We run a test hall for pipe inspection methods and build trial equipment for our own research groups.
We need a modular crawling robot, made of separate segments, that climbs inside small pipes.

1. Pipes: 65 to 100 mm bore, level or upright, dry, clean and smooth. Rubber on them has a friction of about 0.7. Indoor use.
2. Bends leave in any direction, so the robot must turn itself to suit. Passing long-radius elbows is a goal.
3. It climbs 1.5 m above our control box, trailing its cable, at 20 mm/s or more.
4. It stays in place when power is off, and can be pulled out by its cable.
5. At most 600 g without the cable, and at most 700 mm long when laid straight, to fit our cases.
6. Control and supply stay outside, in our box. It has reversible 6 V outputs with adjustable current limits, reads each motor's current, and gives 24 W in normal work. It takes two eight-way plugs of 3 mm pitch, each with one way blanked as a key.
7. Nothing that the control does, even after losing count of a position, may pull on the wiring.
8. Our technicians swap segments without soldering, and renew worn running surfaces one at a time.
9. Five robots a year. Bought parts and outside work should stay under 3,000 euros a robot.
10. The maker is a small mechatronics workshop with milling, turning, sheet work and assembly. Its suppliers cover moulding, casting, plastic and metal printing, springs, rubber, gears, coating and cable work.

---

**What the pipe asks**

The hard case is an upright pipe of 100 mm. I allow 5.46 N for the robot and its hanging cable. At a friction of 0.7, the walls must then be pressed with 5.46 / 0.7 = 7.8 N in all. The 65 mm pipe sets the room, and also the highest loads, because whatever springs the robot apart is wound furthest there.

**Three round bodies in a zigzag**

One choice is a straight body with sprung tracks on radial arms. In the narrow pipe, body, folded arm and track share 32.5 mm of radius. A track on ten-tooth sprockets for 6 mm chain takes 24 mm of it and half a gearmotor 5 mm. That leaves about 3.5 mm for an arm that must reach out by (100 - 65) / 2 = 17.5 mm.

Instead, the robot folds. Three modules of 50 mm diameter are joined by two links with 51 mm between their pins. The end modules press on one wall and the middle one on the other. A fourth module and link would add 235 mm to a straight length of 585 mm and break the 700 mm limit.

**Springs, not motors, in the hinges**

In a 75 mm bore each link stands at asin(25 / 51) = 29 degrees. The inner hinges then need about 0.45 Nm all the time. The slower of my two gearmotors is rated at 0.22 Nm, and four more motors would add about 10 W to a full 24 W budget. So each hinge gets a pair of torsion springs.

- Inner pair: 5.4 N mm a degree, unloaded at 115 degrees, with 3 degrees of play. 5.4 x (112 - 29.4) = 446 N mm.
- Outer pair at the first hinge: 9.0 N mm a degree. 9.0 x (7 + 29.4 - 3) = 301 N mm, working against the inner pair.
- Force at each link: (446 - 301) / (51 cos 29.4) = 3.3 N, so the walls carry four times that, 13 N.

The outer moment also sets where an end module presses: 301 / 3.3 = 91 mm from its pin, and its middle is at 92 mm. So it lies flat. In other bores it leans, by an estimated 9 degrees at 100 mm. The wall force there is an estimated 9.9 N, or 8.2 N with soft, bedded springs.

**Tracks that make a round body**

Each module has two endless 04B chains. Every second link carries a quarter-round lug, so the lugs together form a 50 mm circle that can drive along the pipe and also roll on the wall. Latex strips of 0.3 mm give the grip. The lugs' feet run on a rail of the chassis, which takes the wall force off the chain.

Each chain has its own 1000:1 micro gearmotor, lying across the chassis. If one chain a module touches the wall, it pulls 5.5 / 3 = 1.8 N, or 0.018 Nm at the sprocket's 9.7 mm radius, against 0.22 Nm rated. A turn moves the chain 60 mm. At 32 rpm unloaded, and a quarter less at rated torque, that gives 24 mm/s.

The sprockets are acetal. The driven ones have a pressed-in steel hub, since the shaft's flat would crush acetal at stall.

**Rolling without bending the motor**

Four 298:1 gearmotors roll the modules about their own axes. The simplest layout hangs each module on the motor's 3 mm shaft. In the 65 mm bore that shaft would carry about 0.65 Nm, which is 650 / 2.65 = 245 MPa before its flat is counted, reversing as it rolls, in a gearbox bush 1.8 mm deep.

So a milled 7075 bracket runs from the motor's clamp under the gearbox and ends in a sleeve with a 5 x 6 x 7 mm polymer bush. A headed steel coupler turns in it and enters the chassis' neck. The motor's shaft reaches the coupler only with its tip, in a loose D socket, and passes torque alone. At the bush's middle, 36 mm from the hinge pin, the moment in the 65 mm bore is 5.4 x 95 + 4.7 x 36 = 680 N mm, where 4.7 N is a quarter of the estimated wall force. The bush's edge pressure is then 6 x 680 / (5 x 49) = 17 MPa, against 80 allowed.

The bush rubs with 2 x 146 N x 2.5 mm x 0.1 to 0.15, or 0.07 to 0.11 Nm. The wall adds 4.7 N x 0.7 x 25 mm = 0.08 Nm. That makes up to 0.19 Nm against a current limit of 0.2 Nm and a stall torque of 0.49 Nm. It is above the motor's rated 0.12 Nm, but at 100 x (1 - 0.19 / 0.49) = 61 rpm even two turns, the whole of a travel of 360 degrees each way, take only 2 seconds. How often it may do so, and home slowly, without overheating has to be worked out.

**A stop beyond half a turn**

The control rolls a module 180 degrees each way, and the leads must never be what stops it. Two fixed 30 degree dogs would meet after 150 degrees. A loose ring between sleeve and neck adds 40 degrees of backlash, so the hard stops lie at 190 degrees. The box homes each joint on a stop at a tenth of full speed, which saves switches and their wires.

**Making five a year**

Chassis, clamps, links, cable grips and lugs are sintered in PA12. Even the 480 lugs a year don't justify a mould under this cost aim, and sintering gives the chassis its tunnels and pockets in one piece. Holes that need a fit are reamed afterwards.

Couplers, stop rings and sprocket hubs are turned from free-cutting steel, idler axles from stainless. Idler plates are laser-cut sheet. Springs are wound from music wire. Chains, gearmotors, bearings, bushes and connectors are bought, and one motor family serves all ten drives.

**Ten motors on fourteen cores**

Each motor has its own core, and four cores are common: two strands of seven, with the eighth way of each plug blanked. Limits of 0.5 A on the tracks and 0.7 A on the roll drives protect the gears.

Leads leave each module through a tube between the rows of lugs, then hang in loops that pay out as it rolls. Screwed grips under the links keep pull off the connectors. The strands run in 400 N aramid sleeves tied to an eye under the first link. Driven on past the cable's 2 m, the robot would pull on the plugs. So each sleeve has a 40 mm loop of aramid cord spliced into it, 110 mm before its plug. Both loops hang on a hook that comes with the robot and is screwed to the box, at most 50 mm from either plug. They come taut at 40 + 50 = 90 mm from the plug, where the cores still have 20 mm of slack.

**Assembly and service**

A track is built on the bench: chain over both sprockets, then lugs, treads and screws. It slides onto the chassis from the side, and the idler plate sets its slack. For each chain, a 4.4 mm hole through the chassis lets a driver reach any lug's screw with the track on.

Roll motor and bracket are bedded in their clamp with epoxy while the coupler centres them. Springs, link and hinge pin follow. Each end module then goes onto its coupler and the middle one onto two, with one set screw at each coupler, and the leads plug in.

**Check against the brief**

- Bores of 65 to 100 mm, upright: to be tested. In the widest, the walls should be pressed with 9.9 N against the 7.8 N needed, but soft, bedded springs leave only 8.2 N.
- Turning to any bend: missed so far. Rolling 180 degrees turns the robot only 180 x 50 / 75 = 120 degrees in a 75 mm bore, and it folds to one side. The widest bore needs 180 x 100 / 50 = 360 degrees of roll each way, so the stops and the loops of leads must allow that, which has to be tested. With one loose ring the stops always come before 2 x 180 = 360 degrees, so a second ring, room for it on the coupler and the longer loops have to be worked out first. Also, at 65 mm a roll drive needs up to 0.19 of the 0.2 Nm that its current limit allows, so I must establish how far the gears let that limit rise.
- Elbows: missed where the bend's radius is 1.5 times the bore, else to be tested. The robot folds into the bend, so its middle module presses on the outer wall, which it touches with both ends. At 65 mm its axis then lies about 101 mm from the bend's centre and its pins stand √(101² + 92²) = 137 mm from it, beyond the outer wall at 130 mm. At 100 mm they stand at √(172² + 92²) = 195 mm, so the 9 mm wide link reaches 199.5 mm, where the round wall leaves its 28 mm height only 198 mm. For wider bends I must work out the wall force and the links' room before a test. Do you need such tight elbows? If so, necks and clamps must be shortened to bring the pins nearer the module.
- Climb of 1.5 m: to be tested, as it hangs on the same grip. The 2 m of cable is long enough. Speed: met by calculation, 24 mm/s against 20.
- Holding without power: to be tested. It relies on friction in the gearing.
- Pulling out: to be tested. Friction and weight come to 0.7 x 18.8 + 5.5 = 19 N, against 400 N for a sleeve. But the cable pulls at the first link, so one end module is pushed ahead of it and may press harder on the wall; I still have to calculate how hard.
- Mass: met, 490 g of 600 g. Length: met, 585 mm of 700 mm.
- Supply: met if the box never drives and rolls at once. At their limits the tracks take 6 x 0.5 x 6 = 18 W and the roll drives 4 x 0.7 x 6 = 17 W, of 24 W. Plugs: met, two eight-way ones of 3 mm pitch, each with one way blanked.
- Wiring safe from the control: met by calculation at the cable's end once the hook is there, where the sleeves' loops come taut at 90 mm and the cores reach 110 mm, else to be tested in a pipe. The hard stops come at 190 degrees, where the loops of leads have an estimated 16 mm of slack or more.
- Segments and running surfaces: met, with one set screw at each coupler, leads that unplug and one screw a lug. The middle module comes away with its strand of the cable.
- Cost: not costed, so quotes must be added up against the 3,000 euros. Sintered parts without tooling, bought chains and one motor family serve it.

Trade-offs, and what they leave open:

- There is no spring adjuster, so at a friction of 0.4 to 0.5 the robot slides in wide pipes. Upright, it can drop 1.5 m onto a hand, so a padded catcher with a slot for the cable must close the pipe's foot. It has to stop up to 5.46 x 1.5 = 8.2 J, which is 410 N on average if the pad gives 20 mm. How it is fixed to bear that has to be worked out: what outside diameters do your pipes have, and what stands beneath them?
- If it is pulled straight and let go, the printed neck sees an estimated 39 MPa, close to what sintered nylon bears. Before release I must work out the stress at its set screw's holes, and strengthen the neck if that is too high.
- Jerking it by a link strains the clamps, so it is carried by the middle module or with two hands. What the clamps bear is still to be calculated.
- A worn roll motor is replaced with its clamp and wired anew.
- The loops of leads may rub on the wall. Their path in the 65 mm bore must be laid out, with a guide or sleeve where they touch.

Not yet in the model that follows, and all three hold up its release:

- the catcher
- the hook on the box for the sleeves' loops
- the roll travel of 360 degrees each way

design.py (build123d, millimetres) builds the pieces and their assembly, and ends with product, the parts list, where each made piece names the folder of its shop programs. Its other words: bodies: what moves as one, the first standing still; joins: how the copies of a body hold; joints: a tree, each at 0 in the pose drawn; stops: copies that meet at the end of a range; couples: gears, screws, belts and cables; followers: pushed along until they touch; springs: their two ends; cables: drawn only; order: each copy with the way it comes from, and how far; show: about six seconds of the product at work; yearly: how many are made in a year; spec: the ratings, loads, sizes and flows of such a product; drives: what moves each axis. Part 1 of 2:

FILE: design.py
"""Three-module omni-crawler for 65 to 100 mm pipes: three round crawler modules, two links, four sprung hinges."""
import functools
import math

from build123d import *


# ---- Layout and pose. Hinge angles count from straight, positive into the U.
MODULE_R = 25
HINGE_TO_MODULE = 92  # hinge pin to the middle of its module
LINK_L, LINK_W = 60, 9
LINK_PINS = LINK_L - LINK_W
POSE = {"J1": 5, "J2": 69, "J3": 75, "J4": 6}
ROLL_POSE = (6, 108, -6)
INNER_TRAVEL, OUTER_TRAVEL = (0, 75), (-56, 6)  # between the stops
ROLL_TRAVEL, ROLL_OVERRUN = 180, 10  # each way: as far as the control box rolls a module, and from there to the hard stop
PIPE_BORE = 75

# ---- Attachment chain: ISO 606 04B, all pins riveted. Every outer link has a bent A1 attachment on the inner side and one extended pin (D1) on the outer.
PITCH, CHAIN_LINKS, TEETH = 6, 32, 10
ROLLER_D, PLATE_H, PLATE_WAIST = 4, 5, 4
WAIST_R = ((PITCH / 2) ** 2 + (PLATE_WAIST / 2) ** 2 - (PLATE_H / 2) ** 2) / (PLATE_H - PLATE_WAIST)
INNER_GAP, INNER_W, OUTER_GAP, OUTER_W = 2.8, 4.1, 4.3, 5.5
PIN_END_D, PIN_END_L, LONG_PIN_END_L = 2.1, 0.9, 2.2  # beyond the outer plates
PLATE_T = (OUTER_W - OUTER_GAP) / 2
WING_W, WING_TOP, WING_REACH = 5, 3.5, 8.2  # the attachment: along the chain, above the pins, from the chain's middle
WING_HOLE_D, WING_HOLE_AT = 2.2, 6
CHAIN_Y = 17.5  # module axis to the middle of a chain
PITCH_R = PITCH / 2 / math.sin(math.pi / TEETH)
RUN_Z = PITCH / 2 / math.tan(math.pi / TEETH)  # module axis to the pins of a straight run
SPROCKET_X = (CHAIN_LINKS - TEETH) * PITCH / 4
LUGS = CHAIN_LINKS // 2

# ---- N20 micro metal gearmotor
GEARBOX_W, GEARBOX_H, GEARBOX_CORNER = 12, 10, 1
ROLL_GEARBOX_L = 9  # 298:1
DRIVE_GEARBOX_L = 12.5  # 1000:1
FACE_PLATE_T, GEAR_PLATE_T, REAR_STAGE_L = 1.2, 0.8, 2.4
POST_D, POST_AT, GEAR_AXLE_AT = 2.4, (3.9, -3.2), (2.8, 2)
CAN_L, END_BOSS_D, END_BOSS_L = 15, 5, 1.2
FLUTE_L, FLUTE_W, FLUTE_DEPTH, FLUTE_APART = 6, 0.9, 0.3, 3.4  # two are pressed into each flat of the can
STAKE_L, STAKE_W = 1, 1.4  # a dent in each flat, at the gearbox
END_CAP_L, SEAM_W = 1.3, 0.15
TAB_APART, TAB_L, TAB_W, TAB_T = 7, 1.5, 1.5, 0.3
SHAFT_D, SHAFT_FLAT, SHAFT_L = 3, 1, 9.3  # the flat lies 1 from the axis: 2.5 across
SHAFT_FLAT_W = 2 * math.sqrt((SHAFT_D / 2) ** 2 - SHAFT_FLAT ** 2)
BUSH_D, BUSH_L = 3.9, 0.6
MOTOR_SCREW_D, MOTOR_SCREW_L, MOTOR_SCREW_HEAD, MOTOR_SCREW_APART = 1.6, 3, 3, 9
MOTOR_SINK_D = 3.6  # ISO 15065 countersink, in which the ISO 7046 head lies flush under the sprocket
MOTOR_PLAY = 0.3  # in its printed pocket

# ---- Lug
LUG_T, LUG_WEB_T, LUG_TIP_T = 4, 3.4, 1.8  # at the rim, between the ends of the chain's pins, at the horn's tip
LUG_INNER_Y, LUG_FOOT_Z, LUG_TIP_Z = 4.5, 7.8, 2.6
TREAD_T = 0.3  # a strip of latex, bonded to the roughened and primed rim
LUG_R = MODULE_R - TREAD_T
TREAD_ENDS = math.degrees(math.asin(LUG_TIP_Z / LUG_R)), math.degrees(math.acos(LUG_INNER_Y / LUG_R))  # up from the chains' middle plane
LUG_SEAT_Z, LUG_SCREW_Y = RUN_Z + WING_TOP, CHAIN_Y - WING_HOLE_AT  # on the chain's attachment
LUG_PLAY, HORN_RELIEF = 0.25, 0.2  # all round the chain; more past the sprocket's hub
LUG_SCREW_D, LUG_SCREW_L, LUG_PILOT_D, LUG_PILOT_DEPTH = 2, 6, 1.6, 6.5  # thread-forming, up through the attachment

# ---- Sprockets and the idlers' bearings
TOOTH_W, TOOTH_TIP_W, TOOTH_TIP_R, TOOTH_TAPER = 2.5, 1.5, 11, 1.5
SEAT_R = ROLLER_D / 2 + 0.05
HUB_D, HUB_TOP, HUB_EDGE = 13.5, 2.7, 0.3  # HUB_TOP: from the middle of the teeth
SHAFT_FIT = 0.04  # play of a drive motor's shaft in its hub
STEEL_HUB_D, STEEL_HUB_SEAT_D = 7, 6.92  # a knurled steel hub takes the shaft's flat and the set screw, and is pressed into the drive sprocket
BORE_RELIEF_D = 1.5  # clears the corners of the D shaft
GRUB_D, GRUB_EDGE, SPROCKET_GRUB_L, SPROCKET_GRUB_Z = 2, 0.25, 2, 0.7  # the set screw lies captive in the steel hub
GRUB_TILT, KEY_HOLE_D = 8, 1.3  # it faces the inside of the loop and leans outward, so a straight driver passes between the horns and over the idler
BEARING_BORE, BEARING_D, BEARING_W, BEARING_INNER_D = 3, 7, 3, 4.3  # 683
BEARING_SEAT_D, IDLER_RELIEF_D, IDLER_RELIEF_L, IDLER_LIP_D = 6.95, 5, 0.3, 3.9
AXLE_HEAD_D, AXLE_HEAD_T = 4.6, 0.8
AXLE_NECK_D, AXLE_END_PLAY = 3.6, 0.15  # the head overlaps the idler's lip, so the idler can't leave its bearing
AXLE_SEAT_D, AXLE_SPIGOT_D, AXLE_HOLE_D, AXLE_EDGE = 3.005, 2.55, 2.5, 0.2  # the bearing's seat is m5
WALL_T = 1.5  # motor wall and idler plate
MOTOR_FACE_Y = 14.55  # the motor's rear boss stays 0.4 clear of the idler plate
SIDE_Y = MOTOR_FACE_Y + WALL_T
AXLE_SEAT_L = CHAIN_Y - TOOTH_W / 2 + BEARING_W - SIDE_Y
AXLE_NECK_L = TOOTH_W / 2 + HUB_TOP - BEARING_W + AXLE_END_PLAY
PLATE_R, PLATE_REACH, PLATE_CORNER = 6.4, 19, 2
TAB_WINDOW_X, TAB_WINDOW_W, TAB_WINDOW_CORNER = (2.2, 7), 4, 0.8  # behind each motor tab the plate is open: its sleeved joint has 3.3 mm of depth
PLATE_SCREW_X, PLATE_SCREW_Y = (-13.6, -15.5), 3.4  # staggered, so that each screw passes between the horns of its run
PLATE_SLOT = PLATE_SCREW_X[0] - PLATE_SCREW_X[1] + 0.6  # the plate slides 0.4 each way on its screws to set the chain's slack
PLATE_SLOTS = [(sum(PLATE_SCREW_X) / 2, side * PLATE_SCREW_Y) for side in (1, -1)]
PLATE_SCREW_D, PLATE_SCREW_L, PLATE_HOLE_D, PILOT_D, PILOT_DEPTH = 2.2, 9.5, 2.4, 1.7, 9.5

# ---- Chassis
KEEL_W, KEEL_R, KEEL_EDGE = 8, 11, 0.6  # runs between the two rows of lugs
RAIL_W, RAIL_R, RAIL_L = 18, 7.5, 80  # the lugs' feet slide on it
FRAME_R, FRAME_H = 6.9, 2 * PLATE_R  # inside the chain loops
MOTOR_COVER = 3.5  # how far the frame reaches past a motor's axis
WINDOW_L, WINDOW_H, WINDOW_CORNER, RECESS_X = 30, 10, 1.5, 24.5
ACCESS_D = 4.4  # a lug is run to this hole; its screw and the driver pass through it from between the lugs of the other run
NECK_X, NECK_D, NECK_BORE_D = 48, 7.9, 5  # takes the coupler's spigot; NECK_D: over the stop's dogs
NECK_H, NECK_ROOT_H, NECK_CORNER = 12, 17, 1.5  # between the rows of lugs the neck is as wide as the keel, and tapers out of it
NECK_RELIEF_D, NECK_RELIEF_L = 5.3, 0.5  # keeps the spigot off the dogs and off the edge of the neck's face
TUNNEL_W, TUNNEL_H, TUNNEL_Z, TUNNEL_X = 4.8, 2.6, 8, (12, 21)  # way for the leads
GUIDE_L, GUIDE_D, GUIDE_WEB_T = 23, 4.4, 4  # the tunnel runs on as a tube, which holds the leads between the rows until they are past the lugs
GUIDE_RISE = 7  # it leans outward, so that they pass over the roll bracket's arm
LEAD_SLOT_W, LEAD_SLOT_DEPTH = 2.8, 2.2  # under the idler plate
LEAD_IN = 0.3

# ---- Roll bearing: a bracket runs from the clamp under the gearbox and ends in a bushed sleeve, which carries the module.
SLEEVE_D, SLEEVE_FOOT_T = 8, 2.4  # the foot lies against the gearbox's face
ARM_AT, ARM_T, ARM_CORNER, ARM_KEY_D = (GEARBOX_W + MOTOR_PLAY) / 2, 2.5, 1, 3  # ARM_AT: below the roll axis; the arm is as wide as the sleeve
ROLL_BUSH_BORE, ROLL_BUSH_D, ROLL_BUSH_L, ROLL_BUSH_EDGE = 5, 6, 7, 0.15  # polymer plain bush, runs dry
HEAD_SEAT_D, HEAD_SEAT_L, LIP_D, LIP_T = 6.4, 1.3, 5.2, 0.8  # the coupler's head lies behind the lip, and the bush before it
SLEEVE_L = HEAD_SEAT_L + LIP_T + ROLL_BUSH_L

# ---- Roll coupler: a headed spindle that turns in the bush. Its spigot is pushed into the chassis' neck; a long set screw, threaded through it, pins it to both walls.
COUPLER_D, COUPLER_EDGE, COUPLER_HEAD_D, COUPLER_HEAD_T, SPIGOT_L = 4.97, 0.5, 6.1, 0.8, 8.5
COUPLER_MOUTH_D, COUPLER_BORE_D, COUPLER_BORE_L = 4.6, 3.3, 5.3  # clear of the gearbox's boss and of the shaft's root
D_SOCKET_L, D_SOCKET_PLAY, D_SOCKET_CONE = 4, 0.1, 1  # only the shaft's tip is engaged, with play, so that it passes torque alone
COUPLER_PILOT_D, COUPLER_PILOT_L, COUPLER_PILOT_X = 2.5, 10.3, (SHAFT_FLAT - SHAFT_D / 2) / 2  # amid the D, with room for the broach's chips
GRUB_L, CROSS_SCREW_AT = 10, 6  # behind the neck's face
CROSS_HOLE_D, CROSS_SPOT_D = 2.1, 2.7  # the screw's point is tightened onto the hole's floor

# ---- Roll stop: a loose ring on the coupler. Its tooth meets a dog on the sleeve, and its two wings then meet two dogs on the neck.
# The wings' backlash lets the module turn through more than a full circle between the stops.
STOP_RING_BORE, STOP_RING_T, STOP_PLAY = 5.1, 1.2, 0.1  # STOP_PLAY: at each face of the ring
STOP_TOOTH, STOP_TOOTH_H = 30, 1  # degrees and height of the ring's tooth and of the sleeve's dog
STOP_WING, STOP_WING_H = 25, 1.8  # of the ring's wings; the neck's dogs are as high
STOP_BACKLASH = ROLL_TRAVEL + ROLL_OVERRUN - (180 - STOP_TOOTH)  # each way
NECK_DOG = 180 - STOP_WING - 2 * STOP_BACKLASH

# ---- Motor clamps and links. x runs from the pin to the module, +y to the outside of the U.
BLOCK_X, BLOCK_W, BLOCK_H, BLOCK_EDGE = 9.5, 16, 24, 0.6
INNER_CLAMP_L, OUTER_CLAMP_L = 19.5, 18  # pin to the block's face
TAIL_X, TAIL_W, TAIL_H = 4.7, 14, 21
TAB_RECESS = 0.5  # the motor's tabs and their sleeves end inside the tail, clear of the springs' coils
CAN_END_X = TAIL_X + TAB_RECESS + TAB_L
ROLL_FACE_X = CAN_END_X + CAN_L + ROLL_GEARBOX_L
COUPLER_L = HINGE_TO_MODULE - NECK_X - ROLL_FACE_X - HEAD_SEAT_L + COUPLER_HEAD_T  # from the neck's face to the top of its head
# The can and the bracket's arm are bedded in epoxy together, while the coupler centres the motor's shaft.
BOND_KEYS_X, BOND_KEY_W, BOND_KEY_DEPTH = (11.5, 15.5), 1.5, 0.6  # the epoxy locks into these grooves, the can's flutes and the arm's hole
TAB_SLOT_Z, TAB_SLOT_DEPTH, TAB_SLOT_W = (2.6, 5.2), 2.4, 8  # room for the sleeved joints, between the tail's side walls
LEAD_NOTCH_X, LEAD_NOTCH_Z, LEAD_NOTCH_W = 5.9, 3.8, 1.2  # a lead's way through the outer wall
BOSS_GAP_W = 4  # the hole for the motor's boss opens into both slots this wide, which leaves no feather edge
KNUCKLE_R, KNUCKLE_T, KNUCKLE_CORE_R = 6, 3, 3.3
SHOULDER_ROOT_R = 0.6  # between the knuckle's core and its shoulders
GUSSET_H, SPRING_ROOM_R = 6, 5.2  # a gusset on each side ties the knuckle to the tail, clear of the springs' coils and legs
INNER_BARREL_D, OUTER_BARREL_D, BARREL_H = 5.6, 5, 23.6  # arbor of the springs
BARREL_FOOT_D = 6.4  # where the radius at its root runs out
HINGE_PIN_D, BARREL_BORE_D, LINK_HOLE_D = 3, 3.1, 3  # the pin stands in the link and runs in the clamp
KNURL_D, KNURL_L = 3.08, 1.9  # the pin's knurl is drawn smooth, at its mean diameter
LINK_H, LINK_GAP = 28, 24.2
WEB_X, WEB_T, LINK_CORNER = 9, 5.5, 1
FINGER_X = 3.6  # a wedge on the web, whose flanks point at the pin, meets the knuckle's shoulders
FINGER_SLOPE = LINK_W / 2 / WEB_X
LEG_POST_X, LEG_POST_W, LEG_POST_H, LEG_CHANNEL = 5.2, 3, 1.4, 1.5  # a post in front of each spring leg makes it take a pure couple

# ---- Torsion springs, a left-hand and a right-hand one at each hinge.
# Rate of a pair = 2 E I / length of wire, legs included: 9.0, 5.4, 5.4 and 5.3 N mm a degree at J1 to J4; 1400 MPa at most (1610 at the coil's inside), with J2 and J3 straight.
# They press on the wall with 18.8, 13.2, 10.2 and 9.9 N in all in bores of 65, 75, 85 and 100 mm. At a friction of 0.7, lifting the robot and the whole tether takes 7.8 N;
# springs that are 10% soft and have bedded in by 5 degrees still give 8.2 N in the widest bore, the pipe must be dry.
# All three modules lie flat on the wall from 72 to 77 mm; in other bores the end ones lean, by 9 degrees at 100 mm, and J1 and J4 stay within 33 degrees.
SPRING_WIRE = {"J1": 1.3, "J2": 1.3, "J3": 1.3, "J4": 1.2}
SPRING_TURNS = {"J1": 4, "J2": 7, "J3": 7, "J4": 5}  # with the hinge straight
COIL_R = {"J1": 3.65, "J2": 3.9, "J3": 3.9, "J4": 3.8}
SPRING_FREE = {"J1": 7, "J2": 115, "J3": 115, "J4": 32}  # hinge angle at which it is unloaded; the legs' play takes 3, 3, 3 and 5 degrees of it
SPRING_TIPS = {"J1": (8.5, 5), "J2": (15, 17), "J3": (14, 12), "J4": (8.5, 5)}  # on the clamp, on the link
LEG_BEND_R = 2.2
CLAMP_LEG_Z, LINK_LEG_Z = 11.35, 2.2

# ---- Wiring
LEAD_D, CORE_D = 0.9, 0.6  # thin-wall wire in cross-linked PVC, 26 and 28 AWG
STRAND_D = 1.8  # seven of the thinner cores, twisted
TETHER_D, CORD_D = 2.1, 0.8  # a strand in its sleeve of braided aramid, 400 N; the sleeve's end, drawn out to a cord
SPLICE_D, SPLICE_L, SPLICE_SEAT_D, CRADLE_W = 6, 12, 6.2, 8  # a boot over a module's three sleeved joints; glued into a cradle
SPLICE_Z = -1.5  # on the floor of a module's window
CONTACT_PITCH, SOCKET_L, SOCKET_H, SOCKET_WALL = 1.25, 6.5, 4.7, 0.7  # in-line connectors with two rows of contacts, under the links
PLUG_IN, PLUG_OUT, PLUG_KEY, PLUG_GRIP = 3.5, 2, 0.4, 0.06  # a friction lock: the plug is wider than its socket by PLUG_GRIP
TRUNK_POLES, END_POLES = 8, 4  # from the middle module to link 2; from a link to its end module
SOCKET_X, SOCKET_Y = ((LINK_PINS - SOCKET_L) / 2, (LINK_PINS + SOCKET_L) / 2), 2.4  # side by side under the link's middle
RIB_W, RIB_H = 1, 0.3  # the sockets are glued in between two ribs
# Under each web of a link, a screwed cable grip squeezes a strand, or an end module's three leads, with three teeth, and holds 60 N.
GRIP_X, GRIP_L, GRIP_W, GRIP_T = WEB_X + WEB_T / 2, 7, 10, 2
LANE_Y, LANE_W, LANE_H = 3, 2, 2  # a channel on each side of the screw
GRIP_GAP, GRIP_TOOTH_L, GRIP_TOOTH_PITCH = 1.3, 1, 2.4  # left between the teeth and the channel's floor
EYE_AT, EYE_R, EYE_HOLE_D = (5.2, -LINK_H / 2 - 3), 2.7, 1.8  # the tether's sleeves are tied to it
PLUG_SIZE, PLUG_PITCH = (12.9, 14, 6.9), 3  # Micro-Fit 3.0, 2 x 4
PLUG_X, PLUG_APART = 7, 15  # where the two lie in the coil
HANK_AT, HANK_R, HANK_TURNS = (-124, 150), (40, 20), 10  # the rest of the 2 m tether lies coiled on the floor

UP = (Align.CENTER, Align.CENTER, Align.MIN)
DOWN = (Align.CENTER, Align.CENTER, Align.MAX)


def polar(r, angle):
    return Vector(r, 0).rotate(Axis.Z, angle)


def both(x, y):
    """A point and the one opposite."""
    return (x, y), (-x, -y)


def socket_width(poles):
    return SOCKET_H + (poles / 2 - 2) * CONTACT_PITCH


# ---------------------------------------------------------------- places

# A station is one end of a module: z along the drive motor's shaft, x toward the module's end.
STATIONS = [Rot(0, 0, turn) * Pos(SPROCKET_X, 0, 0) * Rot(90, 0, 0) for turn in (0, 180)]
PLATE_SCREWS = [[(x, side * y) for x, y in zip(PLATE_SCREW_X, (PLATE_SCREW_Y, -PLATE_SCREW_Y))] for side in (1, -1)]  # on the idler plate of each station
GRUB_AXIS = Pos(SHAFT_FLAT, 0, SPROCKET_GRUB_Z) * Rot(0, 90 - GRUB_TILT, 0)  # in a drive sprocket: z runs outward from the shaft's flat
GUIDE = Pos(SPROCKET_X, 0, TUNNEL_Z) * Rot(0, 90 - GUIDE_RISE, 0) * Pos(0, 0, GUIDE_L)  # in a module: the mouth of the leads' guide
CROSS_SCREW = Pos(GRUB_L / 2, 0, -CROSS_SCREW_AT) * Rot(0, 90, 0)  # in a neck: the top of the coupler's set screw


def chain_pins():
    """The pins of one loop in its plane, clockwise from the upper left."""
    run = (CHAIN_LINKS - TEETH) // 2 + 1
    half = [Vector((k - run / 2) * PITCH, RUN_Z) for k in range(run)]
    half += [Vector(SPROCKET_X, 0) + polar(PITCH_R, 90 - (k + 0.5) * 360 / TEETH) for k in range(LUGS - run)]
    return half + [-p for p in half]


def chain_links():
    """The middle of each link, x along it and y outward. The odd ones are outer links."""
    pins = chain_pins()
    return [Location((p + q) / 2, (0, 0, math.degrees(math.atan2(q.Y - p.Y, q.X - p.X)))) for p, q in zip(pins, pins[1:] + pins[:1])]


# ---------------------------------------------------------------- made pieces

def lead_in(diameter):
    """Chamfers the mouth of a hole that runs down from the present location."""
    Cone(diameter / 2 - 2 * LEAD_IN, diameter / 2 + LEAD_IN, 3 * LEAD_IN, align=DOWN, mode=Mode.SUBTRACT)


def make_lug():
    """A quadrant of the running circle, in the module's frame, as it sits astride the upper run of the +y chain."""
    foot_y, saddle_y = CHAIN_Y - WING_REACH - LUG_PLAY, CHAIN_Y - OUTER_GAP / 2 + LUG_PLAY
    horn_y, plate_z = CHAIN_Y + OUTER_W / 2 + LUG_PLAY, RUN_Z - PLATE_WAIST / 2
    with BuildPart() as lug:
        with BuildSketch(Plane.YZ):  # foot, seat, saddle and horn
            Circle(LUG_R)
            Polygon((LUG_INNER_Y, LUG_FOOT_Z), (foot_y, LUG_FOOT_Z), (foot_y, LUG_SEAT_Z), (saddle_y, LUG_SEAT_Z), (saddle_y, RUN_Z), (horn_y, RUN_Z),
                    (horn_y, plate_z), (horn_y + HORN_RELIEF, plate_z - HORN_RELIEF), (horn_y + HORN_RELIEF, LUG_TIP_Z),
                    (MODULE_R, LUG_TIP_Z), (MODULE_R, MODULE_R), (LUG_INNER_Y, MODULE_R), align=None, mode=Mode.INTERSECT)
        extrude(amount=LUG_T / 2, both=True)
        flank = [(LUG_TIP_T / 2, LUG_TIP_Z), (LUG_WEB_T / 2, LUG_FOOT_Z), (LUG_WEB_T / 2, RUN_Z + PIN_END_D / 2), (LUG_T / 2, LUG_SEAT_Z), (LUG_T / 2, MODULE_R)]
        with BuildSketch(Plane.XZ):
            Polygon(*flank, *[(-x, z) for x, z in reversed(flank)], align=None)
        extrude(amount=-MODULE_R, mode=Mode.INTERSECT)
        with BuildSketch(Plane.XZ.offset(-saddle_y)):  # the saddle lies in the waist of the outer link
            with Locations((0, RUN_Z)):
                Rectangle(PITCH, PITCH)
            with Locations((0, RUN_Z + PLATE_WAIST / 2 + WAIST_R)):
                Circle(WAIST_R - LUG_PLAY, mode=Mode.SUBTRACT)
        extrude(amount=saddle_y - horn_y, mode=Mode.SUBTRACT)
        with Locations(Pos(0, LUG_SCREW_Y, LUG_SEAT_Z) * Rot(180, 0, 0)):
            Hole(LUG_PILOT_D / 2, LUG_PILOT_DEPTH)
            lead_in(LUG_PILOT_D)
    return lug.part


def make_tread():
    """In its lug's frame; it narrows with the horn."""
    with BuildPart() as tread:
        with BuildSketch(Plane.YZ):
            Circle(MODULE_R)
            Circle(LUG_R, mode=Mode.SUBTRACT)
            Polygon((0, 0), *[polar(2 * MODULE_R, angle) for angle in TREAD_ENDS], align=None, mode=Mode.INTERSECT)
        extrude(amount=LUG_T / 2, both=True)
        flank = [(LUG_TIP_T / 2, LUG_TIP_Z), (LUG_T / 2, LUG_SEAT_Z), (LUG_T / 2, MODULE_R)]
        with BuildSketch(Plane.XZ):
            Polygon(*flank, *[(-x, z) for x, z in reversed(flank)], align=None)
        extrude(amount=-MODULE_R, mode=Mode.INTERSECT)
    return tread.part


def sprocket_blank():
    """Ten teeth for 04B chain round z = 0, with the hub toward +z."""
    rollers = [polar(PITCH_R, k * 360 / TEETH) for k in range(TEETH)]
    with BuildSketch() as tooth:  # each flank is an arc about the next roller
        with Locations(rollers[0]):
            Circle(PITCH - SEAT_R)
        with Locations(rollers[1]):
            Circle(PITCH - SEAT_R, mode=Mode.INTERSECT)
    with BuildPart() as blank:
        with BuildSketch():
            RegularPolygon(PITCH_R, TEETH)
            with PolarLocations(0, TEETH):
                add(tooth.sketch)
            with Locations(*rollers):
                Circle(SEAT_R, mode=Mode.SUBTRACT)
        extrude(amount=TOOTH_W / 2, both=True)
        with BuildSketch(Plane.XZ):  # the tips are thinned to enter the links
            Polygon((0, -TOOTH_W / 2), (TOOTH_TIP_R - TOOTH_TAPER, -TOOTH_W / 2), (TOOTH_TIP_R, -TOOTH_TIP_W / 2),
                    (TOOTH_TIP_R, TOOTH_TIP_W / 2), (TOOTH_TIP_R - TOOTH_TAPER, TOOTH_W / 2), (0, TOOTH_W / 2), align=None)
        revolve(axis=Axis.Z, mode=Mode.INTERSECT)
        Cylinder(HUB_D / 2, HUB_TOP, align=UP)
        chamfer(blank.edges().sort_by(Axis.Z)[-1], HUB_EDGE)
    return blank.part


def shaft_section(play=0.0):
    """The N20's D shaft, with its flat toward +x."""
    with BuildSketch() as section:
        Circle((SHAFT_D + play) / 2)
        with Locations((SHAFT_FLAT + play / 2, 0)):
            Rectangle(SHAFT_D, SHAFT_D * 2, align=(Align.MIN, Align.CENTER), mode=Mode.SUBTRACT)
    return section.sketch


def make_drive_sprocket():
    blank = sprocket_blank()
    with BuildPart() as sprocket:
        add(blank)
        with Locations(Pos(0, 0, -TOOTH_W / 2) * Rot(180, 0, 0)):  # seat of the steel hub
            Hole(STEEL_HUB_SEAT_D / 2)
            lead_in(STEEL_HUB_SEAT_D)
        with Locations(GRUB_AXIS):  # way in for the set screw's key
            Cylinder(KEY_HOLE_D / 2, PITCH_R, align=UP, mode=Mode.SUBTRACT)
    return sprocket.part


def make_sprocket_hub():
    """In its sprocket's frame. At the motor's stall torque the flat bears 300 MPa, and the knurl shears the acetal with 3 MPa."""
    bore = shaft_section(SHAFT_FIT)
    with BuildPart() as hub:
        with Locations((0, 0, HUB_TOP)):
            Cylinder(STEEL_HUB_D / 2, HUB_TOP + TOOTH_W / 2, align=DOWN)  # the knurl is drawn smooth
        chamfer(hub.edges().filter_by(GeomType.CIRCLE), HUB_EDGE)
        with BuildSketch():
            add(bore)
            with Locations((SHAFT_FLAT + (SHAFT_FIT - BORE_RELIEF_D) / 2, 0)):
                SlotCenterToCenter(SHAFT_FLAT_W, BORE_RELIEF_D, rotation=90)
        extrude(amount=HUB_TOP, both=True, mode=Mode.SUBTRACT)
        with Locations(Pos(0, 0, -TOOTH_W / 2) * Rot(180, 0, 0)):
            lead_in(SHAFT_D)
        with Locations(GRUB_AXIS * Pos(0, 0, -SHAFT_FLAT)):  # M2 set screw onto the flat
            Cylinder(GRUB_D / 2, STEEL_HUB_D, align=UP, mode=Mode.SUBTRACT)
    return hub.part


def make_idler_sprocket():
    blank = sprocket_blank()
    with BuildPart() as idler:
        add(blank)
        with Locations(Pos(0, 0, -TOOTH_W / 2) * Rot(180, 0, 0)):  # seat of the 683 bearing
            CounterBoreHole(IDLER_LIP_D / 2, BEARING_SEAT_D / 2, BEARING_W)
            Hole(IDLER_RELIEF_D / 2, BEARING_W + IDLER_RELIEF_L)  # clears the inner ring
            lead_in(BEARING_SEAT_D)
    return idler.part


def make_idler_plate():  # closes the motor's pocket and carries the idler
    with BuildPart() as plate:
        with BuildSketch() as outline:
            Rectangle(PLATE_REACH, 2 * PLATE_R, align=(Align.MAX, Align.CENTER))
            fillet(outline.vertices().group_by(Axis.X)[0], PLATE_CORNER)
            Circle(PLATE_R)
        extrude(amount=WALL_T)
        Hole(AXLE_HOLE_D / 2)
        with BuildSketch():
            with Locations(*both(sum(TAB_WINDOW_X) / 2, 0)):  # room for the motor's tabs; the outer window is open to the rim
                RectangleRounded(TAB_WINDOW_X[1] - TAB_WINDOW_X[0], TAB_WINDOW_W, TAB_WINDOW_CORNER)
            with Locations((PLATE_R, 0)):
                Rectangle(TAB_WINDOW_W, TAB_WINDOW_W)
            with Locations(*PLATE_SLOTS):
                SlotCenterToCenter(PLATE_SLOT, PLATE_HOLE_D)
        extrude(amount=WALL_T, mode=Mode.SUBTRACT)
    return plate.part


def make_idler_axle():
    """The shoulder that seats on the idler plate lies on z = 0."""
    with BuildPart() as axle:
        Cylinder(AXLE_SPIGOT_D / 2, WALL_T, align=DOWN)
        Cylinder(AXLE_SEAT_D / 2, AXLE_SEAT_L, align=UP)
        with Locations((0, 0, AXLE_SEAT_L)):
            Cylinder(AXLE_NECK_D / 2, AXLE_NECK_L, align=UP)
        with Locations((0, 0, AXLE_SEAT_L + AXLE_NECK_L)):
            Cylinder(AXLE_HEAD_D / 2, AXLE_HEAD_T, align=UP)
        chamfer(axle.edges().filter_by(GeomType.CIRCLE).sort_by(Axis.Z)[0], AXLE_EDGE)
    return axle.part


def make_coupler():
    """The face of the chassis' neck lies on z = 0; the shaft's flat faces +x."""
    socket = shaft_section(D_SOCKET_PLAY)
    with BuildPart() as coupler:
        with Locations((0, 0, COUPLER_L)):
            Cylinder(COUPLER_D / 2, COUPLER_L + SPIGOT_L, align=DOWN)
            Cylinder(COUPLER_HEAD_D / 2, COUPLER_HEAD_T, align=DOWN)
            CounterSinkHole(COUPLER_BORE_D / 2, COUPLER_MOUTH_D / 2, COUPLER_BORE_L, 90)
            with Locations((COUPLER_PILOT_X, 0)):
                Hole(COUPLER_PILOT_D / 2, COUPLER_PILOT_L)
        chamfer(coupler.edges().sort_by(Axis.Z)[0], COUPLER_EDGE)
        with BuildSketch(Plane.XY.offset(COUPLER_L - COUPLER_BORE_L)):
            add(socket)
        extrude(amount=-D_SOCKET_L, mode=Mode.SUBTRACT)
        with Locations((0, 0, COUPLER_L - COUPLER_BORE_L)):  # lead-in of the socket
            Cone(0, COUPLER_BORE_D / 2, D_SOCKET_CONE, align=DOWN, mode=Mode.SUBTRACT)
        with Locations(CROSS_SCREW):  # M2
            Hole(GRUB_D / 2, GRUB_L)
    return coupler.part


def dog_gap(width, pitch=360):
    """Corners of the fan that is cut away between a dog of that many degrees on +x and the next one."""
    return [Vector(), *[polar(0.75 * SLEEVE_D, width / 2 + k * (pitch - width) / 4) for k in range(5)]]


def make_roll_bracket():
    """The gearbox's face lies on z = 0 and the module toward +z; the arm and the stop's dog lie below the axis, toward +x."""
    with BuildPart() as bracket:
        Box(ARM_AT + ARM_T, SLEEVE_D, SLEEVE_FOOT_T, align=(Align.MIN, Align.CENTER, Align.MIN))
        with Locations((ARM_AT, 0, 0)):  # the arm reaches as deep into the clamp as the can
            Box(ARM_T, SLEEVE_D, ROLL_GEARBOX_L + CAN_L, align=(Align.MIN, Align.CENTER, Align.MAX))
        fillet(bracket.edges().filter_by(Axis.Z).group_by(Axis.X)[-1], ARM_CORNER)
        Cylinder(SLEEVE_D / 2, SLEEVE_L + STOP_TOOTH_H, align=UP)
        with Locations((0, 0, SLEEVE_L + STOP_TOOTH_H)):  # seat of the bush
            CounterBoreHole(LIP_D / 2, ROLL_BUSH_D / 2, ROLL_BUSH_L + STOP_TOOTH_H)
        Cylinder(HEAD_SEAT_D / 2, HEAD_SEAT_L, align=UP, mode=Mode.SUBTRACT)
        with BuildSketch(Plane.XY.offset(SLEEVE_L)):
            Polygon(*dog_gap(STOP_TOOTH), align=None)
        extrude(amount=STOP_TOOTH_H, mode=Mode.SUBTRACT)
        with Locations(Pos(ARM_AT + ARM_T, 0, BOND_KEYS_X[0] - ROLL_FACE_X) * Rot(0, 90, 0)):  # key for the epoxy
            Hole(ARM_KEY_D / 2, ARM_T)
    return bracket.part


def make_stop_ring():
    """The face toward the neck lies on z = 0; the tooth stands at -x."""
    with BuildPart() as ring:
        with Locations((0, 0, -STOP_WING_H)):
            Cylinder(SLEEVE_D / 2, STOP_WING_H + STOP_RING_T + STOP_TOOTH_H, align=UP)
        Hole(STOP_RING_BORE / 2)
        with BuildSketch(Plane.XY.offset(STOP_RING_T)):  # tooth
            Polygon(*dog_gap(STOP_TOOTH), rotation=180, align=None)
        extrude(amount=STOP_TOOTH_H, mode=Mode.SUBTRACT)
        for wing in (90, -90):
            with BuildSketch():
                Polygon(*dog_gap(STOP_WING, 180), rotation=wing, align=None)
            extrude(amount=-STOP_WING_H, mode=Mode.SUBTRACT)
    return ring.part


def cradle(floor):
    """In the yz plane: the seat of a splice that lies along x through the origin, standing on z = floor."""
    with BuildSketch(mode=Mode.PRIVATE) as seat:
        with Locations((0, floor / 2)):
            Rectangle(CRADLE_W, abs(floor))
        Circle(SPLICE_SEAT_D / 2, mode=Mode.SUBTRACT)
    return Plane.YZ * seat.sketch


def chassis(ends, roll=0):
    """The frame of a module, with a neck for a coupler at each of the ends (1 and -1) named. Rolled by that angle, it is midway between its stops."""
    seat = Pos(0, 0, SPLICE_Z) * cradle(-WINDOW_H / 2 - SPLICE_Z)
    with BuildPart() as frame:
        with BuildSketch(Plane.XZ):
            SlotCenterToCenter(2 * SPROCKET_X, 2 * KEEL_R)
        extrude(amount=KEEL_W / 2, both=True)
        chamfer(frame.edges().group_by(Axis.Y)[0] + frame.edges().group_by(Axis.Y)[-1], KEEL_EDGE)
        with BuildSketch(Plane.XZ):
            SlotOverall(RAIL_L, 2 * RAIL_R)
        extrude(amount=RAIL_W / 2, both=True)
        with BuildSketch(Plane.XZ):
            SlotCenterToCenter(2 * SPROCKET_X, 2 * FRAME_R)
            Rectangle(4 * SPROCKET_X, FRAME_H, mode=Mode.INTERSECT)
        extrude(amount=MOTOR_FACE_Y, both=True)
        with BuildSketch(Plane.XZ):  # window for the leads
            RectangleRounded(WINDOW_L, WINDOW_H, WINDOW_CORNER)
        extrude(amount=SIDE_Y, both=True, mode=Mode.SUBTRACT)
        extrude(seat, amount=SPLICE_L / 2, both=True)
        with Locations(*both(PITCH / 2, LUG_SCREW_Y)):  # access to the lugs' screws
            Hole(ACCESS_D / 2)

        for station, screws in zip(STATIONS, PLATE_SCREWS):  # pockets of the drive motors
            middle = Plane(station)
            with BuildSketch(middle.offset(MOTOR_FACE_Y)):  # wall that the gearbox is screwed to
                Circle(FRAME_R)
                Rectangle(SPROCKET_X - RECESS_X, FRAME_H, align=(Align.MAX, Align.CENTER))
                Rectangle(4 * FRAME_R, FRAME_H, mode=Mode.INTERSECT)
            extrude(amount=WALL_T)
            with BuildSketch(middle.offset(-TUNNEL_W / 2)):  # the window runs on beside the gearbox
                with Locations((RECESS_X - SPROCKET_X, 0)):
                    RectangleRounded(RECESS_X, WINDOW_H, WINDOW_CORNER, align=(Align.MAX, Align.CENTER))
            extrude(amount=MOTOR_FACE_Y + TUNNEL_W / 2, mode=Mode.SUBTRACT)
            with BuildSketch(middle):
                RectangleRounded(GEARBOX_W + MOTOR_PLAY, GEARBOX_H + MOTOR_PLAY, GEARBOX_CORNER / 2)
            extrude(amount=MOTOR_FACE_Y, both=True, mode=Mode.SUBTRACT)
            with Locations(station):
                with Locations(*[(MOTOR_COVER, 0, side * (MOTOR_FACE_Y + KEEL_W / 2) / 2) for side in (1, -1)]):
                    Box(KEEL_R, 2 * KEEL_R, MOTOR_FACE_Y - KEEL_W / 2, align=(Align.MIN, Align.CENTER, Align.CENTER), mode=Mode.SUBTRACT)
                with Locations((0, 0, -MOTOR_FACE_Y)):
                    Box(SPROCKET_X, LEAD_SLOT_W, LEAD_SLOT_DEPTH, align=(Align.MAX, Align.CENTER, Align.MIN), mode=Mode.SUBTRACT)
                with Locations((0, 0, SIDE_Y)):
                    Hole((BUSH_D + MOTOR_PLAY) / 2, WALL_T)
                    with Locations(*both(MOTOR_SCREW_APART / 2, 0)):
                        CounterSinkHole(MOTOR_SCREW_D / 2 + 0.1, MOTOR_SINK_D / 2, WALL_T, 90)
                with Locations(*[(x, -y, -MOTOR_FACE_Y) for x, y in screws]):
                    Cylinder(PILOT_D / 2, PILOT_DEPTH, align=UP, mode=Mode.SUBTRACT)

        for end in ends:
            turn = Rot(0, 0, 0 if end > 0 else 180)
            root, along = SPROCKET_X + (GEARBOX_W + MOTOR_PLAY) / 2, Rot(0, 90, 0)  # the far wall of the motor's pocket
            neck, web_top = turn * Pos(NECK_X, 0, 0) * along, TUNNEL_Z + (NECK_X - SPROCKET_X) * math.tan(math.radians(GUIDE_RISE)) - TUNNEL_H / 4
            with Locations(neck):
                Box(web_top, GUIDE_WEB_T, NECK_X - root, align=(Align.MAX, Align.CENTER, Align.MAX))
            with BuildPart() as taper:
                with BuildSketch(Plane.XZ):
                    Polygon((end * root, -NECK_ROOT_H / 2), (end * NECK_X, -NECK_H / 2), (end * NECK_X, NECK_H / 2), (end * root, NECK_ROOT_H / 2), align=None)
                extrude(amount=KEEL_W / 2, both=True)
                fillet(taper.edges().group_by(Axis.X)[1], NECK_CORNER)
            with Locations(neck * Pos(0, 0, STOP_WING_H)):
                Cylinder(NECK_D / 2, STOP_WING_H, align=DOWN)
                CounterBoreHole(NECK_BORE_D / 2, NECK_RELIEF_D / 2, STOP_WING_H + NECK_RELIEF_L, NECK_X - SPROCKET_X)
                lead_in(NECK_BORE_D)
            with Locations(neck * CROSS_SCREW):
                Cylinder(CROSS_SPOT_D / 2, KEEL_R, align=UP, mode=Mode.SUBTRACT)
                Hole(CROSS_HOLE_D / 2, GRUB_L)
            for dog in (0, 180):  # dogs of the roll stop
                with BuildSketch(Plane(neck)):
                    Polygon(*dog_gap(NECK_DOG, 180), rotation=dog - end * roll, align=None)
                extrude(amount=STOP_WING_H, mode=Mode.SUBTRACT)
            with Locations(turn * GUIDE):
                Cylinder(GUIDE_D / 2, GUIDE_L, align=DOWN)
                Hole(TUNNEL_H / 2, GUIDE_L)
                lead_in(TUNNEL_H)
            low, high = TUNNEL_Z - TUNNEL_H / 2, TUNNEL_Z + TUNNEL_H / 2
            with BuildSketch(Plane(turn * Rot(90, 0, 0))):  # tunnel over the motor, from the guide to the window
                Polygon((TUNNEL_X[0] - 6, WINDOW_H / 2 - 1), (TUNNEL_X[1] + 2, WINDOW_H / 2 - 1), (TUNNEL_X[1] + 2, low), (SPROCKET_X + 1, low),
                        (SPROCKET_X + 1, high), (TUNNEL_X[0] + 4, high), align=None)
            extrude(amount=TUNNEL_W / 2, both=True, mode=Mode.SUBTRACT)
    return frame.part


def make_end_chassis():
    return chassis([1])


def make_middle_chassis():
    return chassis([1, -1], ROLL_POSE[1])


def can_section(room=0.0):
    """The N20's can, with that much room all round; its flats lie across y."""
    with BuildSketch(mode=Mode.PRIVATE) as section:
        Circle(GEARBOX_W / 2 + room)
        Rectangle(2 * GEARBOX_W, GEARBOX_H + 2 * room, mode=Mode.INTERSECT)
    return section.sketch

def clamp(length, travel, barrel_d):
    """Holds a roll motor by its can and a roll bracket by its arm, and ends in the knuckle of a hinge, whose shoulders stop the link at both ends of travel."""
    reach = 2 * KNUCKLE_R
    flank = math.degrees(math.atan(FINGER_SLOPE))
    low, high = 180 + travel[0] - flank, 180 + travel[1] + flank
    seat, groove = can_section(MOTOR_PLAY / 2), can_section(MOTOR_PLAY / 2 + BOND_KEY_DEPTH)
    slot_w, slot_h = SLEEVE_D + MOTOR_PLAY, 2 * (ARM_AT + ARM_T) + MOTOR_PLAY
    with BuildPart() as body:
        with Locations((BLOCK_X, 0, 0)):
            Box(length - BLOCK_X, BLOCK_W, BLOCK_H, align=(Align.MIN, Align.CENTER, Align.CENTER))
        chamfer(body.edges().group_by(Axis.X)[-1], BLOCK_EDGE)
        with Locations((TAIL_X, 0, 0)):
            Box(BLOCK_X - TAIL_X, TAIL_W, TAIL_H, align=(Align.MIN, Align.CENTER, Align.CENTER))
        with Locations((LEG_POST_X, 0, 0)):  # posts of the springs' legs
            Box(BLOCK_X - LEG_CHANNEL - LEG_POST_X, LEG_POST_W, TAIL_H + 2 * LEG_POST_H, align=(Align.MIN, Align.CENTER, Align.CENTER))
        with BuildSketch() as knuckle:
            corner = Vector(TAIL_X, TAIL_W / 2)
            touch = polar(KNUCKLE_R, math.degrees(math.atan2(corner.Y, corner.X) + math.acos(KNUCKLE_R / corner.length)))
            Circle(KNUCKLE_R)
            Polygon((corner.X, -corner.Y), corner, touch, (touch.X, -touch.Y), align=None)
            Polygon((0, 0), polar(reach, low), polar(2 * reach, (low + high) / 2), polar(reach, high), align=None, mode=Mode.SUBTRACT)
            Circle(KNUCKLE_CORE_R)
            fillet([knuckle.vertices().sort_by_distance(polar(KNUCKLE_CORE_R, angle))[0] for angle in (low, high)], SHOULDER_ROOT_R)
        extrude(amount=KNUCKLE_T / 2, both=True)
        with BuildPart():  # gussets
            extrude(knuckle.sketch, amount=GUSSET_H / 2, both=True)
            with BuildSketch(Plane.XZ):
                Polygon((0, -KNUCKLE_T / 2), (TAIL_X, -GUSSET_H / 2), (TAIL_X, GUSSET_H / 2), (0, KNUCKLE_T / 2), align=None)
            extrude(amount=TAIL_W, both=True, mode=Mode.INTERSECT)
            with BuildSketch():
                SlotCenterPoint(polar(KNUCKLE_R, 180 + travel[1]), (0, 0), 2 * SPRING_ROOM_R)
            extrude(amount=GUSSET_H, both=True, mode=Mode.SUBTRACT)
        Cylinder(barrel_d / 2, BARREL_H)
        fillet(body.edges(Select.LAST).filter_by(GeomType.CIRCLE).sort_by(Axis.Z)[1:-1], (BARREL_FOOT_D - barrel_d) / 2)
        Hole(BARREL_BORE_D / 2)
        with Locations((0, 0, BARREL_H / 2), Pos(0, 0, -BARREL_H / 2) * Rot(180, 0, 0)):
            lead_in(BARREL_BORE_D)
        with BuildSketch(Plane.YZ.offset(CAN_END_X)):  # seat of the N20's can
            add(seat, rotation=90)
        extrude(amount=length, mode=Mode.SUBTRACT)
        chamfer(body.faces().sort_by(Axis.X)[-1].inner_wires()[0].edges(), LEAD_IN)
        with Locations((CAN_END_X, 0, 0)):  # a slot for the arm on each side of the can, as the clamp is used either way up
            Box(length, slot_w, slot_h, align=(Align.MIN, Align.CENTER, Align.CENTER), mode=Mode.SUBTRACT)
        with BuildSketch(Plane.YZ.offset(length)):
            Rectangle(slot_w + 2 * LEAD_IN, slot_h + 2 * LEAD_IN)
        extrude(amount=-2 * LEAD_IN, taper=45, mode=Mode.SUBTRACT)
        with BuildSketch(*[Plane.YZ.offset(x) for x in BOND_KEYS_X]):
            add(groove, rotation=90)
            Rectangle(slot_w + 2 * BOND_KEY_DEPTH, slot_h)
        extrude(amount=BOND_KEY_W / 2, both=True, mode=Mode.SUBTRACT)
        with Locations(Pos(TAIL_X, 0, 0) * Rot(0, 90, 0)):
            Cylinder((END_BOSS_D + MOTOR_PLAY) / 2, CAN_END_X - TAIL_X, align=UP, mode=Mode.SUBTRACT)
            Box(TAB_APART, BOSS_GAP_W, CAN_END_X - TAIL_X, align=UP, mode=Mode.SUBTRACT)
        with Locations(*[(TAIL_X, 0, side * sum(TAB_SLOT_Z) / 2) for side in (1, -1)]):  # room for the motor's tabs
            Box(TAB_SLOT_DEPTH, TAB_SLOT_W, TAB_SLOT_Z[1] - TAB_SLOT_Z[0], align=(Align.MIN, Align.CENTER, Align.CENTER), mode=Mode.SUBTRACT)
        with BuildSketch(Plane.XZ):  # the leads leave them toward the outside of the U
            for z in (LEAD_NOTCH_Z, -LEAD_NOTCH_Z):
                SlotCenterPoint((TAIL_X, z), (LEAD_NOTCH_X, z), LEAD_NOTCH_W)
        extrude(amount=-TAIL_W, mode=Mode.SUBTRACT)
    return body.part


def make_inner_clamp():
    return clamp(INNER_CLAMP_L, INNER_TRAVEL, INNER_BARREL_D)


def make_outer_clamp():
    return clamp(OUTER_CLAMP_L, OUTER_TRAVEL, OUTER_BARREL_D)


def make_link():
    """An open frame with a fork at each end; its pins stand at x = 0 and x = LINK_PINS. Sockets, cable grips and the tether's eye lie under its lower plate."""
    with BuildPart() as link:
        with BuildSketch():
            with Locations((LINK_PINS / 2, 0)):
                SlotOverall(LINK_L, LINK_W)
        extrude(amount=LINK_H / 2, both=True)
        with BuildSketch(Plane.XZ):
            with Locations((LINK_PINS / 2, 0)):
                RectangleRounded(LINK_PINS - 2 * (WEB_X + WEB_T), LINK_GAP, LINK_CORNER)
            with Locations((0, 0), (LINK_PINS, 0)):
                Rectangle(2 * WEB_X, LINK_GAP)
        extrude(amount=LINK_W, both=True, mode=Mode.SUBTRACT)
        for fork in (Pos(), Pos(LINK_PINS, 0, 0) * Rot(0, 0, 180)):
            with BuildSketch(Plane(fork)):  # stop finger
                Polygon(*[(x, side * x * FINGER_SLOPE) for x, side in ((FINGER_X, -1), (WEB_X, -1), (WEB_X, 1), (FINGER_X, 1))], align=None)
            extrude(amount=KNUCKLE_T / 2, both=True)
            with Locations(fork * Pos(LEG_POST_X, 0, 0)):  # posts of the springs' legs
                Box(WEB_X - LEG_CHANNEL - LEG_POST_X, LEG_POST_W, KNUCKLE_T + 2 * LEG_POST_H, align=(Align.MIN, Align.CENTER, Align.CENTER))
            with Locations(fork * Pos(GRIP_X, 0, -LINK_H / 2)):  # bed of the cable grip
                Box(GRIP_L, GRIP_W, LANE_H, align=DOWN)
                Box(WEB_T, GRIP_W, (LINK_H - LINK_GAP) / 2, align=UP)
                with Locations(*both(0, LANE_Y)):
                    Box(GRIP_L, LANE_W, LANE_H, align=DOWN, mode=Mode.SUBTRACT)
                with Locations(Pos(0, 0, -LANE_H) * Rot(180, 0, 0)):
                    Hole(PILOT_D / 2, PILOT_DEPTH)
                    lead_in(PILOT_D)
        with BuildSketch(Plane.XZ):  # eye, and its tie to the bed
            with Locations(EYE_AT):
                Circle(EYE_R)
                Rectangle(2 * EYE_R, -LINK_H / 2 - EYE_AT[1], align=(Align.CENTER, Align.MIN))
                Circle(EYE_HOLE_D / 2, mode=Mode.SUBTRACT)
            with Locations((EYE_AT[0] + EYE_R, -LINK_H / 2)):
                Rectangle(GRIP_X - GRIP_L / 2 - EYE_AT[0] - EYE_R, LANE_H, align=(Align.MIN, Align.MAX))
        extrude(amount=LANE_Y - LANE_W / 2, both=True)
        with Locations(*[Pos(EYE_AT[0], side * (LANE_Y - LANE_W / 2), EYE_AT[1]) * Rot(-90 * side, 0, 0) for side in (1, -1)]):
            lead_in(EYE_HOLE_D)
        with Locations(*[(x + side * RIB_W / 2, 0, -LINK_H / 2) for x, side in zip(SOCKET_X, (-1, 1))]):
            Box(RIB_W, LINK_W, RIB_H, align=DOWN)
        with Locations((0, 0), (LINK_PINS, 0)):
            Hole(LINK_HOLE_D / 2)
            with Locations((0, 0, LINK_H / 2), Pos(0, 0, -LINK_H / 2) * Rot(180, 0, 0)):
                lead_in(LINK_HOLE_D)
    return link.part


def make_cable_grip():
    """The face that seats on the link lies on z = 0. The teeth enter the link's two channels, which clocks it."""
    with BuildPart() as grip:
        Box(GRIP_L, GRIP_W, GRIP_T, align=DOWN)
        chamfer(grip.edges().group_by(Axis.Z)[0], BLOCK_EDGE)
        with GridLocations(GRIP_TOOTH_PITCH, 2 * LANE_Y, 3, 2):
            Box(GRIP_TOOTH_L, LANE_W - LEAD_IN, LANE_H - GRIP_GAP, align=UP)
        chamfer(grip.edges().group_by(Axis.Z)[-1].filter_by(Axis.Y), LEAD_IN)
        Hole(PLATE_HOLE_D / 2)
    return grip.part


def spring_wrap(hinge):
    """Degrees that the coil turns through, as it sits."""
    return 360 * SPRING_TURNS[hinge] - POSE[hinge]


def spring_legs(hinge, side, on_clamp, on_link):
    """A point of each leg, so far toward the outside of the U, in the clamp's frame."""
    r = SPRING_WIRE[hinge] / 2
    return Vector(BLOCK_X - r, on_clamp, side * CLAMP_LEG_Z), Vector(r - WEB_X, on_link, side * LINK_LEG_Z).rotate(Axis.Z, POSE[hinge])


def torsion_spring(hinge, side):
    """In the clamp's frame, above (side 1) or below (-1) the knuckle. Straightening the hinge winds it up."""
    r, (clamp_tip, link_tip) = SPRING_WIRE[hinge] / 2, SPRING_TIPS[hinge]
    rise, coil_r = CLAMP_LEG_Z - LINK_LEG_Z, COIL_R[hinge]
    with BuildPart() as spring:
        start = Vector(0, -coil_r, side * LINK_LEG_Z).rotate(Axis.Z, POSE[hinge])
        with BuildLine(mode=Mode.PRIVATE) as coil:
            Helix(rise * 360 / spring_wrap(hinge), rise, coil_r, lefthand=side < 0, direction=(0, 0, side))
        turn = POSE[hinge] - 90 - math.degrees(math.atan2((coil.line @ 0).Y, (coil.line @ 0).X))
        with BuildSketch(Plane(start, z_dir=polar(1, POSE[hinge]))):
            Circle(r)
        sweep(path=Pos(0, 0, side * LINK_LEG_Z) * Rot(0, 0, turn) * coil.line.edge(), is_frenet=True)
        for z, angle, arm, tip in ((CLAMP_LEG_Z, 0, BLOCK_X - r, clamp_tip), (LINK_LEG_Z, POSE[hinge], r - WEB_X, link_tip)):
            with BuildLine(Plane((0, 0, side * z), x_dir=polar(1, angle), z_dir=(0, 0, 1))) as leg:
                FilletPolyline((0, -coil_r), (arm, -coil_r), (arm, tip), radius=LEG_BEND_R)
            with BuildSketch(Plane(polar(coil_r, angle - 90) + (0, 0, side * z), z_dir=polar(1, angle))):
                Circle(r)
            sweep(path=leg.wire())
    return spring.part


def make_spring_j1_right():
    return torsion_spring("J1", 1)


def make_spring_j1_left():
    return torsion_spring("J1", -1)


def make_spring_j2_right():
    return torsion_spring("J2", 1)


def make_spring_j2_left():
    return torsion_spring("J2", -1)


def make_spring_j3_right():
    return torsion_spring("J3", 1)


def make_spring_j3_left():
    return torsion_spring("J3", -1)


def make_spring_j4_right():
    return torsion_spring("J4", 1)


def make_spring_j4_left():
    return torsion_spring("J4", -1)


# ---------------------------------------------------------------- bought pieces

def attachment():
    """The bent wing of an outer link, in the link's frame."""
    with BuildPart(mode=Mode.PRIVATE) as wing:
        with BuildSketch(Plane.YZ) as section:
            Polygon((0, OUTER_GAP / 2), (WING_TOP, OUTER_GAP / 2), (WING_TOP, WING_REACH), (WING_TOP - PLATE_T, WING_REACH),
                    (WING_TOP - PLATE_T, OUTER_W / 2), (0, OUTER_W / 2), align=None)
            fillet(section.vertices().sort_by_distance((WING_TOP, OUTER_GAP / 2))[0], 2 * PLATE_T)
            fillet(section.vertices().sort_by_distance((WING_TOP - PLATE_T, OUTER_W / 2))[0], PLATE_T)
        extrude(amount=WING_W / 2, both=True)
        with Locations(Pos(0, WING_TOP, WING_HOLE_AT) * Rot(-90, 0, 0)):
            Hole(WING_HOLE_D / 2)
    return wing.part


@functools.cache
def chain_loop():
    """An endless loop in the xy plane, its attachments toward +z."""
    # Rollers, bushes and pins are one body with the plates
    touch_y = (WAIST_R + PLATE_WAIST / 2) * PLATE_H / (2 * WAIST_R + PLATE_H)
    with BuildSketch() as plate:
        Rectangle(PITCH, 2 * touch_y)
        with Locations(*both(0, WAIST_R + PLATE_WAIST / 2)):
            Circle(WAIST_R, mode=Mode.SUBTRACT)
        with Locations(*both(PITCH / 2, 0)):
            Circle(PLATE_H / 2)
    links, pins, wing = chain_links(), chain_pins(), attachment()
    with BuildPart() as chain:
        with Locations(*pins):
            Cylinder(ROLLER_D / 2, INNER_GAP)
            Cylinder(PIN_END_D / 2, OUTER_W + 2 * PIN_END_L)
        with Locations(*pins[1::2]):
            Cylinder(PIN_END_D / 2, OUTER_W / 2 + LONG_PIN_END_L, align=DOWN)
        for places, gap, width in ((links[::2], INNER_GAP, INNER_W), (links[1::2], OUTER_GAP, OUTER_W)):
            with BuildSketch(Plane.XY.offset(gap / 2), Plane.XY.offset(-width / 2)):
                with Locations(*places):
                    add(plate.sketch)
            extrude(amount=(width - gap) / 2, dir=(0, 0, 1))
        with Locations(*links[1::2]):
            add(wing)
    return chain.part


def make_left_chain():
    return chain_loop()


def make_right_chain():
    return mirror(chain_loop(), Plane.XY)


def gear_outline(radius, teeth):
    """A fine spur gear."""
    return [polar(radius - 0.35 * (k % 2), k * 180 / teeth) for k in range(2 * teeth)]


def gearbox_plates(length):
    """Top and thickness of the three brass plates; the face lies on z = 0."""
    return (0, FACE_PLATE_T), (2 * GEAR_PLATE_T + REAR_STAGE_L - length, GEAR_PLATE_T), (GEAR_PLATE_T - length, GEAR_PLATE_T)


def gearbox(length):
    recess = cross_recess(1.5, 0.5)
    with BuildPart() as box:
        for top, thickness in gearbox_plates(length):
            with BuildSketch(Plane.XY.offset(top)):
                RectangleRounded(GEARBOX_W, GEARBOX_H, GEARBOX_CORNER)
            extrude(amount=-thickness)
        with Locations(*both(*POST_AT)):
            Cylinder(POST_D / 2, length, align=DOWN)
        Cylinder(BUSH_D / 2, BUSH_L, align=UP)
        Hole(SHAFT_D / 2 + 0.03, FACE_PLATE_T)
        with Locations(*both(MOTOR_SCREW_APART / 2, 0)):
            Hole(MOTOR_SCREW_D / 2, FACE_PLATE_T)
        with Locations(*both(*GEAR_AXLE_AT)):
            Hole(0.5)
        with Locations(*both(*POST_AT)):  # the posts' screws lie flush with the face
            add(recess, mode=Mode.SUBTRACT)
    return box.part


def motor(length):
    """The can with its tabs, and the steel gear train that it drives."""
    middle = gearbox_plates(length)[1][0]
    section, under_seam = can_section(), can_section(-SEAM_W)
    with BuildPart() as can:
        with BuildSketch(Plane.XY.offset(-length)):
            add(section)
        extrude(amount=-CAN_L)
        with BuildSketch(Plane.XY.offset(END_CAP_L - length - CAN_L)):  # seam of the end cap
            Circle(GEARBOX_W)
            add(under_seam, mode=Mode.SUBTRACT)
        extrude(amount=SEAM_W, mode=Mode.SUBTRACT)
        for side in (1, -1):
            with BuildSketch(Plane((0, side * GEARBOX_H / 2, -length), x_dir=(0, 0, -1), z_dir=(0, side, 0))):
                with Locations((CAN_L / 2, FLUTE_APART / 2), (CAN_L / 2, -FLUTE_APART / 2)):
                    SlotOverall(FLUTE_L, FLUTE_W)
                Polygon((0, -STAKE_W / 2), (STAKE_L, 0), (0, STAKE_W / 2), align=None)
            extrude(amount=-FLUTE_DEPTH, mode=Mode.SUBTRACT)
        with Locations((0, 0, -length - CAN_L)):
            Cylinder(END_BOSS_D / 2, END_BOSS_L, align=DOWN)
            with Locations(*both(TAB_APART / 2, 0)):
                Box(TAB_T, TAB_W, TAB_L, align=DOWN)
        for stagger, at in zip((0, 0.5), both(*GEAR_AXLE_AT)):
            with Locations(at):
                Cylinder(0.5, length, align=DOWN)
            levels = [middle - GEAR_PLATE_T - 1.3 - 1.6 * stagger] + [middle + 0.2 + stagger + 2 * k for k in range(round((length - 7) / 2))]
            with BuildSketch(*[Plane.XY.offset(z) for z in levels]):
                with Locations(at):
                    Polygon(*gear_outline(2.8, 14), align=None)
            extrude(amount=0.9)
            with Locations((*at, middle + 0.2)):
                Cylinder(0.9, -middle - FACE_PLATE_T - 0.7, align=UP)
    return can.part


def make_drive_gearbox():
    return gearbox(DRIVE_GEARBOX_L)


def make_drive_motor():
    return motor(DRIVE_GEARBOX_L)


def make_roll_gearbox():
    return gearbox(ROLL_GEARBOX_L)


def make_roll_motor():
    return motor(ROLL_GEARBOX_L)


def make_output_shaft():
    section = shaft_section()
    with BuildPart() as shaft:
        extrude(section, amount=SHAFT_L)
        with Locations((0, 0, BUSH_L + 0.2)):
            Cylinder(SHAFT_D / 2, BUSH_L + FACE_PLATE_T + 0.4, align=DOWN)
        with BuildSketch(Plane.XY.offset(-FACE_PLATE_T - 0.1)):
            Polygon(*gear_outline(2.4, 14), align=None)
        extrude(amount=-1.5)
    return shaft.part


def make_bearing_inner():
    with BuildPart() as ring:
        Cylinder(BEARING_INNER_D / 2, BEARING_W, align=UP)
        Hole(BEARING_BORE / 2)
    return ring.part


def make_bearing_outer():
    with BuildPart() as ring:
        Cylinder(BEARING_D / 2, BEARING_W, align=UP)
        chamfer(ring.edges().filter_by(GeomType.CIRCLE), 0.1)
        Hole(BEARING_INNER_D / 2 + 0.05)
        with Locations((0, 0, 0), (0, 0, BEARING_W)):  # the shields lie below the faces
            Cylinder(BEARING_D / 2 - 0.65, 0.6, mode=Mode.SUBTRACT)
    return ring.part
